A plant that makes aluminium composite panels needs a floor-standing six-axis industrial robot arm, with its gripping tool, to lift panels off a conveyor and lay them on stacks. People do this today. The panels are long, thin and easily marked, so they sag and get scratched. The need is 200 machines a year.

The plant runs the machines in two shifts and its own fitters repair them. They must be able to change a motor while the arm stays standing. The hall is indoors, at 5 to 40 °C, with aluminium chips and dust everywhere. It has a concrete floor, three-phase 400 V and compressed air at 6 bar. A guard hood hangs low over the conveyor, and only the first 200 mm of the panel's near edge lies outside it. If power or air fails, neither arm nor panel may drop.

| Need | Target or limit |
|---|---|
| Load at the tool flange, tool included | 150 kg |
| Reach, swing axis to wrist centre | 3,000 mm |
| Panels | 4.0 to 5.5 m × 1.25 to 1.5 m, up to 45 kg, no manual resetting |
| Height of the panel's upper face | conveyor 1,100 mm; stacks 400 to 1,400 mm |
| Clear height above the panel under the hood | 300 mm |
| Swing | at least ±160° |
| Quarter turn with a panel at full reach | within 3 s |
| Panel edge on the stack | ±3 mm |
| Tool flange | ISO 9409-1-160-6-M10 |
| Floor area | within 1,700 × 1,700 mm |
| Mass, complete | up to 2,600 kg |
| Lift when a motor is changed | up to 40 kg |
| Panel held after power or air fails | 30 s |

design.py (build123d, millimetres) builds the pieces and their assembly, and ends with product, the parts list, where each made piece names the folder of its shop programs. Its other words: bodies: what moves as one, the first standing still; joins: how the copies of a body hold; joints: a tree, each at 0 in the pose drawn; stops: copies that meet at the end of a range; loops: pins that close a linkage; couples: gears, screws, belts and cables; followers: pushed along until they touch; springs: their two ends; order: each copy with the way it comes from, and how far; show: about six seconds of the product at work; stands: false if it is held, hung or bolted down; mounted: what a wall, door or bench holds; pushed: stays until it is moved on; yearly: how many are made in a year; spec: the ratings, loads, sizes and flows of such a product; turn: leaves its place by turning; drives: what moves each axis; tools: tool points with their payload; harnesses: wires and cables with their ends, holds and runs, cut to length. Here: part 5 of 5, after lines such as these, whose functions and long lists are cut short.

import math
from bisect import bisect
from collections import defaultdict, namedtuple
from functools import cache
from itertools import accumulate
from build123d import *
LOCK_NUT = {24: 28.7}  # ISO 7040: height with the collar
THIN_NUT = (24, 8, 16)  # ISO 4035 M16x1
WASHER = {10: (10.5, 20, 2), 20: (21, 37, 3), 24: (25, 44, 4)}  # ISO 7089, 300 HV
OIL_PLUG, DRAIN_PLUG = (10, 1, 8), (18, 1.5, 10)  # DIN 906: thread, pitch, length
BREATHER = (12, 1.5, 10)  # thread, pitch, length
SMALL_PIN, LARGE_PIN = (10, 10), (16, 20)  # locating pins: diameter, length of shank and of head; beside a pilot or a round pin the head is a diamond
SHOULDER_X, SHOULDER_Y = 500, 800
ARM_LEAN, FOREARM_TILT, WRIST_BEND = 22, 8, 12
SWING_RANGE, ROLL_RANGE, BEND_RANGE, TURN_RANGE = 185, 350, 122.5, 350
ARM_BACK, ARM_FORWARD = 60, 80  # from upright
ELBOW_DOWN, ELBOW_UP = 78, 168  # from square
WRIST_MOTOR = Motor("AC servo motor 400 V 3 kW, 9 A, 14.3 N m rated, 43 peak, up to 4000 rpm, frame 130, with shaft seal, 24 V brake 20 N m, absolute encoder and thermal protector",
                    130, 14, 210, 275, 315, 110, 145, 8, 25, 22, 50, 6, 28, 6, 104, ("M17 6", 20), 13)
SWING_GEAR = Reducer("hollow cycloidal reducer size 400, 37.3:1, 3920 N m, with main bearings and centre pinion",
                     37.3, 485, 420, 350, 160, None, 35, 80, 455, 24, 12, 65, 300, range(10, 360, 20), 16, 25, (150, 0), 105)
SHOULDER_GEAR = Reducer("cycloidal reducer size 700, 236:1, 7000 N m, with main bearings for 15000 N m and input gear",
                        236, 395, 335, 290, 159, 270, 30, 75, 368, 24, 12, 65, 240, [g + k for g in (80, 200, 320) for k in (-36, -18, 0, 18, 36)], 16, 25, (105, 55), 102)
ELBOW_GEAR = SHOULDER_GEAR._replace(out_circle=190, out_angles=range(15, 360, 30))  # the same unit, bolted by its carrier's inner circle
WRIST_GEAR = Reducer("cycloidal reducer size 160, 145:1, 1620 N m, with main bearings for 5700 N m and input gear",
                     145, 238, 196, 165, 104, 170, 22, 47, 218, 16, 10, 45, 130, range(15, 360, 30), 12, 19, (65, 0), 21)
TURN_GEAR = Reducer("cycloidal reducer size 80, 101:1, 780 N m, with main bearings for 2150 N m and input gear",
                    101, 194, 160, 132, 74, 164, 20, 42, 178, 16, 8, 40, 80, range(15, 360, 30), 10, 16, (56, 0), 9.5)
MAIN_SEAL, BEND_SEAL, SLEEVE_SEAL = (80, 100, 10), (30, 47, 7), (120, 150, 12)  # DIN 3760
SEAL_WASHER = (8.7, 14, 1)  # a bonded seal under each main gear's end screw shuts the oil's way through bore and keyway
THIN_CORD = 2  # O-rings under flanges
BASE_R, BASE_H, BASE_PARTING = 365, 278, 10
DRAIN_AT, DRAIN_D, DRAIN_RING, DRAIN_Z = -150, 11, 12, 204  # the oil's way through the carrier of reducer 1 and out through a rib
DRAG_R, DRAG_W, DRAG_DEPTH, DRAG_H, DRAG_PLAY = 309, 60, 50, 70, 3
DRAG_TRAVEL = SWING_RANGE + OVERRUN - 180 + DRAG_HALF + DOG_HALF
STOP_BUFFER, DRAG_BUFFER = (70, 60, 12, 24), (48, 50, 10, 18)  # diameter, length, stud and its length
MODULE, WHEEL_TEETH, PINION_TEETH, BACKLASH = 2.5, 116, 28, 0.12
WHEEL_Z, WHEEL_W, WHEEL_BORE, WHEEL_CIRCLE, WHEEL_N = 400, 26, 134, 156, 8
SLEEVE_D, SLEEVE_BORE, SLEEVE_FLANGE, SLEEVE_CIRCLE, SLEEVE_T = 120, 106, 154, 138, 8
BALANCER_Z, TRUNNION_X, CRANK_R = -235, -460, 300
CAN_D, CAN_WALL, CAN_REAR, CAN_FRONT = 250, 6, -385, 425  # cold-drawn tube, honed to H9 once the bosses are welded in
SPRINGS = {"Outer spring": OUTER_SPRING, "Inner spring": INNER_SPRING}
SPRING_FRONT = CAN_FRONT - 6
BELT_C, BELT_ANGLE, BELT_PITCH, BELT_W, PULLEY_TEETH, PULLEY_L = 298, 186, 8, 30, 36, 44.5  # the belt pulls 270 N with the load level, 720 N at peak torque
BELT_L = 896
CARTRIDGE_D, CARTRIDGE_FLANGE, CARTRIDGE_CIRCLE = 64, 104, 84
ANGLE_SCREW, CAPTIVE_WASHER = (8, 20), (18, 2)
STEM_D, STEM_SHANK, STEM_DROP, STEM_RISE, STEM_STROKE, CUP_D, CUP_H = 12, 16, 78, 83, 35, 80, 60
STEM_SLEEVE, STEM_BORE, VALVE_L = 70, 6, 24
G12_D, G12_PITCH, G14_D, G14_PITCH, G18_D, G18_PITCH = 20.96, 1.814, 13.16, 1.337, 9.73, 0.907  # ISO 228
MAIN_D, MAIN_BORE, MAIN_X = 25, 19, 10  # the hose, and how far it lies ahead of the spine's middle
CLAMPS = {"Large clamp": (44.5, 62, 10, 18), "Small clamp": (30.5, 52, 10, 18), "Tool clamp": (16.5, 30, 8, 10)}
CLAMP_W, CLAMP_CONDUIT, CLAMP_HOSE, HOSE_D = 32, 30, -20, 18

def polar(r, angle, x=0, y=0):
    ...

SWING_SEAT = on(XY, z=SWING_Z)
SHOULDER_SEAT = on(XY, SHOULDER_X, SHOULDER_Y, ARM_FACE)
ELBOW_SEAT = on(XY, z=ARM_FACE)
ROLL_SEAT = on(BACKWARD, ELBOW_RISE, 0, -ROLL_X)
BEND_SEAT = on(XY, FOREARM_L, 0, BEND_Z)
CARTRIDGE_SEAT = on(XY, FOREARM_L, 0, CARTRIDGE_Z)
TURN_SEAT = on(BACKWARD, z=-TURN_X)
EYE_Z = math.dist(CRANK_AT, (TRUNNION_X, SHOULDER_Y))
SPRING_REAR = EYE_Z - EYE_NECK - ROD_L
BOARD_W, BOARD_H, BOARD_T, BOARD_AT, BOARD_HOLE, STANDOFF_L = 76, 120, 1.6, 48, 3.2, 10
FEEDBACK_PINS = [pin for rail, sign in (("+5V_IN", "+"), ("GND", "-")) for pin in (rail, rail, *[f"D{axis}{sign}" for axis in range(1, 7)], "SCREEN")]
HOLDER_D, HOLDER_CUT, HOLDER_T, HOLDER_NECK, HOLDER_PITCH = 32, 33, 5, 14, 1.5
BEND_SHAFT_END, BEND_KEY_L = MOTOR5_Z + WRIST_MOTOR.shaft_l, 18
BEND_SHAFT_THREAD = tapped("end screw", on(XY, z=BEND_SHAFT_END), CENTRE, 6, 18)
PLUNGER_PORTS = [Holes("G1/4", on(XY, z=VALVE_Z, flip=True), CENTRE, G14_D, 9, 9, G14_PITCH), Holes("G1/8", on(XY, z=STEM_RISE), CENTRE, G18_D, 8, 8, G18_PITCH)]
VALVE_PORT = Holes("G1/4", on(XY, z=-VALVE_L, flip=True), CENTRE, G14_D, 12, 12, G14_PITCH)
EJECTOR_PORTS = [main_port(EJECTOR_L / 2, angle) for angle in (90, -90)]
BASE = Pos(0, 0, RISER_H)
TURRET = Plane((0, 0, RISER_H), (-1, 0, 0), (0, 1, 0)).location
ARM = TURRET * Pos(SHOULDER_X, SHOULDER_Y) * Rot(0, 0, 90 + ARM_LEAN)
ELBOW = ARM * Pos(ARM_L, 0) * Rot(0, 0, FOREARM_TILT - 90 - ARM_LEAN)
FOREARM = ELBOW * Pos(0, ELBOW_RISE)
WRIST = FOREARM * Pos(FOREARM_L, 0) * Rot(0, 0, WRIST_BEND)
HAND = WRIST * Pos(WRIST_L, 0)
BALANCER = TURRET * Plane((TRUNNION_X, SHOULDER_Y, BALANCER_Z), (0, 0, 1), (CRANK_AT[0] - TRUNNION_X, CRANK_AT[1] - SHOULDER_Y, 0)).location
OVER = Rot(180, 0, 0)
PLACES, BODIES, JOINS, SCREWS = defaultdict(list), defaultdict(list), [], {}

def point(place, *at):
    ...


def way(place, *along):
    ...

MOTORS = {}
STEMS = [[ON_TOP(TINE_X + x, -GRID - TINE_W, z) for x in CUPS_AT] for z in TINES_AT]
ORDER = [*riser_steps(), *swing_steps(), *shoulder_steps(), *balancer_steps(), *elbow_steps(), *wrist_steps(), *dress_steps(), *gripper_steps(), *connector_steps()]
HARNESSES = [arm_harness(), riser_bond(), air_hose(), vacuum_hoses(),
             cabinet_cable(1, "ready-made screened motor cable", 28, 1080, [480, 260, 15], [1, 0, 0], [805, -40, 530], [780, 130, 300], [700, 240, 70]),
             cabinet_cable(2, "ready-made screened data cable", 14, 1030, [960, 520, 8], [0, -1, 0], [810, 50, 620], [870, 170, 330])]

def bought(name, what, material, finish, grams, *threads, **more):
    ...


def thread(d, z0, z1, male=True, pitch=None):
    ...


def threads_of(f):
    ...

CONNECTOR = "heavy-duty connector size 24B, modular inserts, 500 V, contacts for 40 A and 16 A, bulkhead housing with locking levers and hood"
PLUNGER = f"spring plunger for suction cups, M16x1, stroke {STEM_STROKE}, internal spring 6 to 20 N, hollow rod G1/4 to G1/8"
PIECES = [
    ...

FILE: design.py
    bought("Wrist reducer input shaft", WRIST_GEAR.name, "steel", "steel", 340, *threads_of(BEND_SHAFT_THREAD)),
    *[bought(name, "rotary shaft seal {} x {} x {}, type A, FKM".format(*size), "rubber FKM", "black rubber", size[0] // 2) for name, size in (("Input seal", MAIN_SEAL), ("Bend seal", BEND_SEAL), ("Sleeve seal", SLEEVE_SEAL))],
    {"Bearing inner ring": {"bought": "BEARING 6005"}, "Bearing outer ring": {"bought": "BEARING 6005"}},
    {f"{name} O-ring": {"bought": f"ORING {d}x{THIN_CORD}"} for name, d in (("Motor", WRIST_MOTOR.pilot), ("Cartridge", CARTRIDGE_D), ("Sleeve", SLEEVE_D), ("Carrier", SLEEVE_SEAL[1]), ("Drain", DRAIN_RING))},
    bought("Needle bearing", "needle roller bearing NK 80/25, 80 x 95 x 25, without inner ring", "steel", "steel", 300),
    bought("Seal washer", "bonded seal M8, {} x {} x {}, nitrile, 400 bar".format(*SEAL_WASHER), "steel", "zinc steel", 0.6),  # its lip is left out
    bought("Circlip", "bore circlip DIN 472 47 x 1.75, groove 49.5 x 1.85", "spring steel", "blackened spring steel", 6.5),
    bought("Key", f"parallel key DIN 6885 B 6 x 6 x {BEND_KEY_L}", "steel", "steel", 5), bought("End washer", "shaft end washer 6.6 x 30 x 3", "steel", "zinc steel", 16),
    *[bought(name, f"timing pulley HTD 8M, 36 teeth, 30 mm belt, bore 22, keyway, {form}", "aluminium 6061", "aluminium", grams)
      for name, form, grams in (("Belt pulley", "dished, flange on the open side", 340), ("Motor pulley", "flange on the far side", 520))],
    bought("Timing belt", f"timing belt round-tooth 8 mm, 30 wide, endless, {BELT_L} long, {BELT_L // BELT_PITCH} teeth, working pull 1500 N", "rubber", "black rubber", 150, flexible=True),
    bought("Tension roller", "toothed belt tension roller HTD 8M, 36 teeth, 32 wide, on two sealed ball bearings and a steel eccentric, for M8", "aluminium 6061", "aluminium", 720),  # its turning ring and its eccentric as one
    bought("Pivot bush", "wrapped composite bush 50 x 55 x 40", "steel-backed bronze with PTFE", "bronze", 120),
    bought("Trunnion bush", "wrapped composite flanged bush 50 x 55 x 30, flange 65", "steel-backed bronze with PTFE", "bronze", 110),
    bought("Guide ring", "split guide ring 2.5 x 9.5 for bore 238", "POM", "black plastic", 25), bought("Rod wiper", "rod wiper 40 x 52 x 7, press-in, NBR", "rubber NBR", "black rubber", 12),
    bought("Grease nipple", "grease nipple DIN 71412 A M6", "steel", "zinc steel", 3, thread(6, 0, -5.5)),
    bought("Breather", "gearbox breather M12x1.5, with oil baffle and sintered filter", "brass", "brass", 28, thread(BREATHER[0], 0, -BREATHER[2], pitch=BREATHER[1])),
    *[bought(name, f"polyurethane stop buffer {d} x {length}, 92 Shore A, with stud M{stud} x {stud_l}", "TPU", "black rubber", grams, thread(stud, 0, -stud_l))
      for name, (d, length, stud, stud_l), grams in (("Stop buffer", STOP_BUFFER, 380), ("Drag buffer", DRAG_BUFFER, 150))],
    *[bought(name, f"magnetic screw plug DIN 906 M{d}x{pitch}", "steel", "zinc steel", grams, thread(d, 0, -length, pitch=pitch)) for name, (d, pitch, length), grams in (("Oil plug", OIL_PLUG, 4), ("Drain plug", DRAIN_PLUG, 10))],
    *[bought(f"{head} pin {d}", f"locating dowel pin {d} x {2 * length}, hardened and ground, shank p6, {head.lower()} head", "steel", "steel", grams)
      for head, (d, length), grams in (("Round", LARGE_PIN, 62), ("Diamond", LARGE_PIN, 48), ("Diamond", SMALL_PIN, 9))],
    bought("Skirt seal", "self-adhesive closed-cell sponge strip 10 x 12", "EPDM foam", "black rubber", 55),
    bought("Backup cell", "lithium thionyl chloride cell ER26500, size C, 3.6 V 8.5 Ah, not rechargeable", "steel", "white plastic", 52),
    bought("Cell holder", "panel-mount holder for one C cell, with solder tags", "PA6", "black plastic", 25, thread(HOLDER_D, HOLDER_T, HOLDER_NECK, pitch=HOLDER_PITCH)),
    bought("Cell cap", "sealed screw cap of the holder, with contact spring", "PA6", "black plastic", 9, thread(HOLDER_D, -8, 0, False, HOLDER_PITCH)),
    *[bought(name, f"twin conduit clamp, polyamide, bores {bore} and {HOSE_D}", "PA6", "black plastic", 3 * bore) for name, (bore, *_) in CLAMPS.items()],
    bought("Bulkhead housing", CONNECTOR, "aluminium", "light grey paint", 320), bought("Plug hood", CONNECTOR, "aluminium", "light grey paint", 420),
    bought("Standoff", "hexagon standoff M3 x 10, male and female", "brass", "nickel", 2, thread(3, 0, -6), thread(3, STANDOFF_L, 2, False)),
    bought("Slot nut", "T-slot nut for profile, slot 10, M8, steel", "steel", "zinc steel", 19, thread(8, -0.5, -10, False)),
    bought("Angle screw", "socket cap screw M{}x{}, class 8.8, with captive washer {} x {}".format(*ANGLE_SCREW, *CAPTIVE_WASHER), "steel", "zinc steel", 16, thread(ANGLE_SCREW[0], -CAPTIVE_WASHER[1], -ANGLE_SCREW[1])),
    bought("Spine cap", "profile end cap 90 x 90", "PA6", "light grey plastic", 35), bought("Tine cap", "profile end cap 60 x 60", "PA6", "black plastic", 15),
    # The plungers take up the comb's sag, 11 empty and 23 loaded; a valve shuts off each cup that is uncovered or torn
    bought("Plunger sleeve", PLUNGER, "aluminium", "aluminium", 25, thread(STEM_SHANK, 0, STEM_SLEEVE, pitch=1)), bought("Plunger rod", PLUNGER, "steel", "steel", 105, *threads_of(PLUNGER_PORTS[0]), *threads_of(PLUNGER_PORTS[1])),
    bought("Plunger nut", "thin hexagon nut M16x1", "steel", "zinc steel", 19, thread(STEM_SHANK, 0, THIN_NUT[1], False, 1)),
    bought("Flow valve", "self-closing vacuum check valve G1/4, shuts at 25 l/min, bypass 2 l/min", "aluminium", "aluminium", 15, thread(G14_D, 0, 7, pitch=G14_PITCH), *threads_of(VALVE_PORT)),
    bought("Suction cup", "bellows suction cup 80 mm, 1.5 folds, non-marking nitrile, G1/4 male, 170 N", "rubber NBR", "black rubber", 55, thread(G14_D, 0, 9, pitch=G14_PITCH)),
    bought("Stem tee", "push-in tee G1/8, 8 mm tube, swivelling", "brass", "#e0601e plastic", 16, thread(G18_D, 0, -6, pitch=G18_PITCH)),
    bought("Stem elbow", "push-in elbow G1/8, 8 mm tube, swivelling", "brass", "#e0601e plastic", 13, thread(G18_D, 0, -6, pitch=G18_PITCH)),
    bought("Hose union", f"hose union G1/2 with clamping nut, for hose {MAIN_BORE} x {MAIN_D}", "aluminium", "aluminium", 45, thread(G12_D, 0, -11, pitch=G12_PITCH)),
    bought("Branch fitting", "straight push-in fitting G1/4, 8 mm tube", "brass", "nickel", 17, thread(G14_D, 0, -7, pitch=G14_PITCH)),
    bought("Vacuum ejector", "multi-stage vacuum ejector 6 bar, two zones of 350 l/min, with 24 V suction and blow-off valves, check valves, filter and vacuum switch", "aluminium", "#d8481e paint", 1900,
           *[female for hole in EJECTOR_PORTS for female in threads_of(hole)]),
    bought("Lock washer M6", "serrated lock washer DIN 6798 A 6.4, for earth terminals", "spring steel", "zinc steel", 0.4),
    bought("Anchor stud", "resin anchor stud M20, its end above the floor", "steel", "zinc steel", 190, thread(20, 0, 75)),
    {"Base bolt": {"bought": "ISO4017 M24x90"}},
    {f"Nut M{d}": {"bought": f"ISO4032 M{d}"} for d in (6, 20)}, {f"Lock nut M{d}": {"bought": f"ISO7040 M{d}"} for d in LOCK_NUT}, {f"Washer M{d}": {"bought": f"ISO7089 M{d}"} for d in WASHER},
    {name: {"bought": f"ISO4762 M{d}x{length}"} for name, (d, length) in SCREWS.items()}]


def hinge(name, fixed, moves, place, span=None):
    return {"name": name, "type": "hinge", "on": fixed, "moves": moves, "at": point(place), "axis": way(place), **({"range": list(span)} if span else {})}


def drive(joint, axis, rated, peak, speed):
    parts = MOTORS[axis][2]
    return {"joint": joint, "by": [parts[0], parts[3]], "rated": rated, "peak": peak, "speed": speed, "brake": True}


def unit(follows, joint, ratio, *between):
    return {"follows": follows, "drive": joint, "ratio": ratio, "between": list(between), "unit": True}


ELBOW_POSE = FOREARM_TILT - ARM_LEAN
ROD_TRAVEL = [math.dist(polar(CRANK_R, 180 - lean, SHOULDER_X, SHOULDER_Y), (TRUNNION_X, SHOULDER_Y)) - EYE_Z for lean in (0, ARM_FORWARD)]
ROBOT_KG, RISER_KG, GRIPPER_KG = 1300, 620, 80

product = {
    "name": "Six-axis panel-handling robot",
    "yearly": 200,
    "pieces": {name: entry for entries in PIECES for name, entry in entries.items()},
    "bodies": dict(BODIES),
    "joins": JOINS,
    "joints": [
        hinge("swing", "frame", "turret", BASE * SWING_SEAT.location, (-SWING_RANGE, SWING_RANGE)),
        hinge("shoulder", "turret", "lower arm", TURRET * SHOULDER_SEAT.location, (-ARM_FORWARD - ARM_LEAN, ARM_BACK - ARM_LEAN)),
        hinge("elbow", "lower arm", "elbow", ELBOW * ELBOW_SEAT.location, (-ELBOW_DOWN - ELBOW_POSE, ELBOW_UP - ELBOW_POSE)),
        hinge("roll", "elbow", "forearm", ELBOW * ROLL_SEAT.location, (-ROLL_RANGE, ROLL_RANGE)),
        hinge("bend", "forearm", "wrist", FOREARM * BEND_SEAT.location, (-BEND_RANGE - WRIST_BEND, BEND_RANGE - WRIST_BEND)),
        hinge("turn", "wrist", "hand", WRIST * TURN_SEAT.location, (-TURN_RANGE, TURN_RANGE)),
        hinge("drag stop", "frame", "drag block", BASE * Pos(0, 0, BASE_H - DRAG_DEPTH), (-DRAG_TRAVEL, DRAG_TRAVEL)),
        hinge("centre gear", "turret", "centre gear", BASE * Pos(0, 0, WHEEL_Z)),
        hinge("bend input", "forearm", "bend input", FOREARM * CARTRIDGE_SEAT.location),
        *[hinge(f"rotor {axis}", link, f"rotor {axis}", MOTORS[axis][1] * (OVER if axis == 5 else Pos())) for axis, link in enumerate(("turret", "turret", "elbow", "elbow", "forearm", "wrist"), 1)],
        hinge("trunnion", "turret", "balancer", TURRET * Pos(TRUNNION_X, SHOULDER_Y, BALANCER_Z), (-9, 28)),  # as far as the crank tilts the can
        {"name": "rod", "type": "slide", "on": "balancer", "moves": "rod", "at": point(BALANCER, 0, 0, CAN_FRONT), "axis": way(BALANCER), "range": [math.floor(ROD_TRAVEL[0]), math.ceil(ROD_TRAVEL[1])]}],
    "followers": [{"joint": "drag stop", "between": ["Drag block-1", "Swing housing-1"], "pushed": True}],
    "stops": [{"joint": "drag stop", "at": side * DRAG_TRAVEL, "between": [f"Drag buffer-{k}", "Base-1"]} for k, side in ((1, 1), (2, -1))],
    "loops": [{"between": ["rod", "lower arm"], "at": point(BALANCER, 0, 0, EYE_Z), "axis": way(ARM)}],
    "couples": [
        unit("centre gear", "swing", -SWING_GEAR.ratio, "Swing reducer centre pinion-1", "Swing reducer carrier-1"),
        {"follows": "rotor 1", "drive": "centre gear", "ratio": -WHEEL_TEETH / PINION_TEETH, "between": ["Swing pinion-1", "Swing wheel-1"]},
        unit("rotor 2", "shoulder", SHOULDER_GEAR.ratio, "Arm reducer input gear-1", "Arm reducer carrier-1"),
        unit("rotor 3", "elbow", -ELBOW_GEAR.ratio, "Arm reducer input gear-2", "Arm reducer carrier-2"),
        unit("rotor 4", "roll", WRIST_GEAR.ratio, "Wrist reducer input gear-1", "Wrist reducer carrier-1"),
        unit("bend input", "bend", WRIST_GEAR.ratio, "Wrist reducer input shaft-1", "Wrist reducer carrier-2"),
        {"follows": "rotor 5", "drive": "bend input", "between": ["Motor pulley-1", "Belt pulley-1"], "belt": "Timing belt-1"},
        unit("rotor 6", "turn", TURN_GEAR.ratio, "Turn reducer input gear-1", "Turn reducer carrier-1")],
    "springs": [{"copy": f"{name}-1", "from": ["rod", point(BALANCER, 0, 0, SPRING_REAR + coil.rear)], "to": ["balancer", point(BALANCER, 0, 0, SPRING_FRONT + coil.front)]} for name, coil in SPRINGS.items()],
    # Rated and peak torque: the lesser of motor x ratio x 0.85 and what the reducer bears.
    "drives": [drive("swing", 1, 3920, 9800, 105), drive("shoulder", 2, 7000, 17500, 101), drive("elbow", 3, 7000, 17500, 110),
               drive("roll", 4, 1620, 4050, 150), drive("bend", 5, 1620, 4050, 140), drive("turn", 6, 780, 1950, 219)],
    "tools": [{"on": "Tool flange-1", "at": point(HAND), "payload_kg": 150}],
    "harnesses": HARNESSES,
    "order": ORDER,
    "show": [{"move": {"shoulder": -45, "elbow": -8, "bend": 33}, "seconds": 1.5},
             {"move": {"shoulder": -15, "elbow": 5, "bend": -10}, "seconds": 1},
             {"move": {"swing": -100, "shoulder": -35, "elbow": 25, "bend": -10}, "seconds": 1.8},
             {"move": {"roll": 45, "bend": 25, "turn": -35}, "seconds": 1.2},
             {"move": {"roll": 0, "turn": 0, "shoulder": -72, "elbow": 20, "bend": 32}, "seconds": 1.4},
             {"move": {"swing": 0, "shoulder": 0, "elbow": 0, "bend": 0}, "seconds": 1.8}],
    "stands": False,
    "mounted": [f"{name}-{k + 1}" for name in ("Riser foot", "Anchor stud") for k in range(len(PLACES[name]))],
    "spec": {"grams": 1000 * (ROBOT_KG + RISER_KG + GRIPPER_KG), "mates": [["Tool flange-1", "PCD 160"]],
             # The stems carry a vacuum: the 0.6 bar lie below the room's pressure
             "flows": [{"of": "air", "bar": 0.6, "in": point(STEMS[0][0], 0, 0, 15 - STEM_DROP), "out": point(STEMS[0][0], 0, 0, STEM_RISE - 10), "bore": 6}]},
}
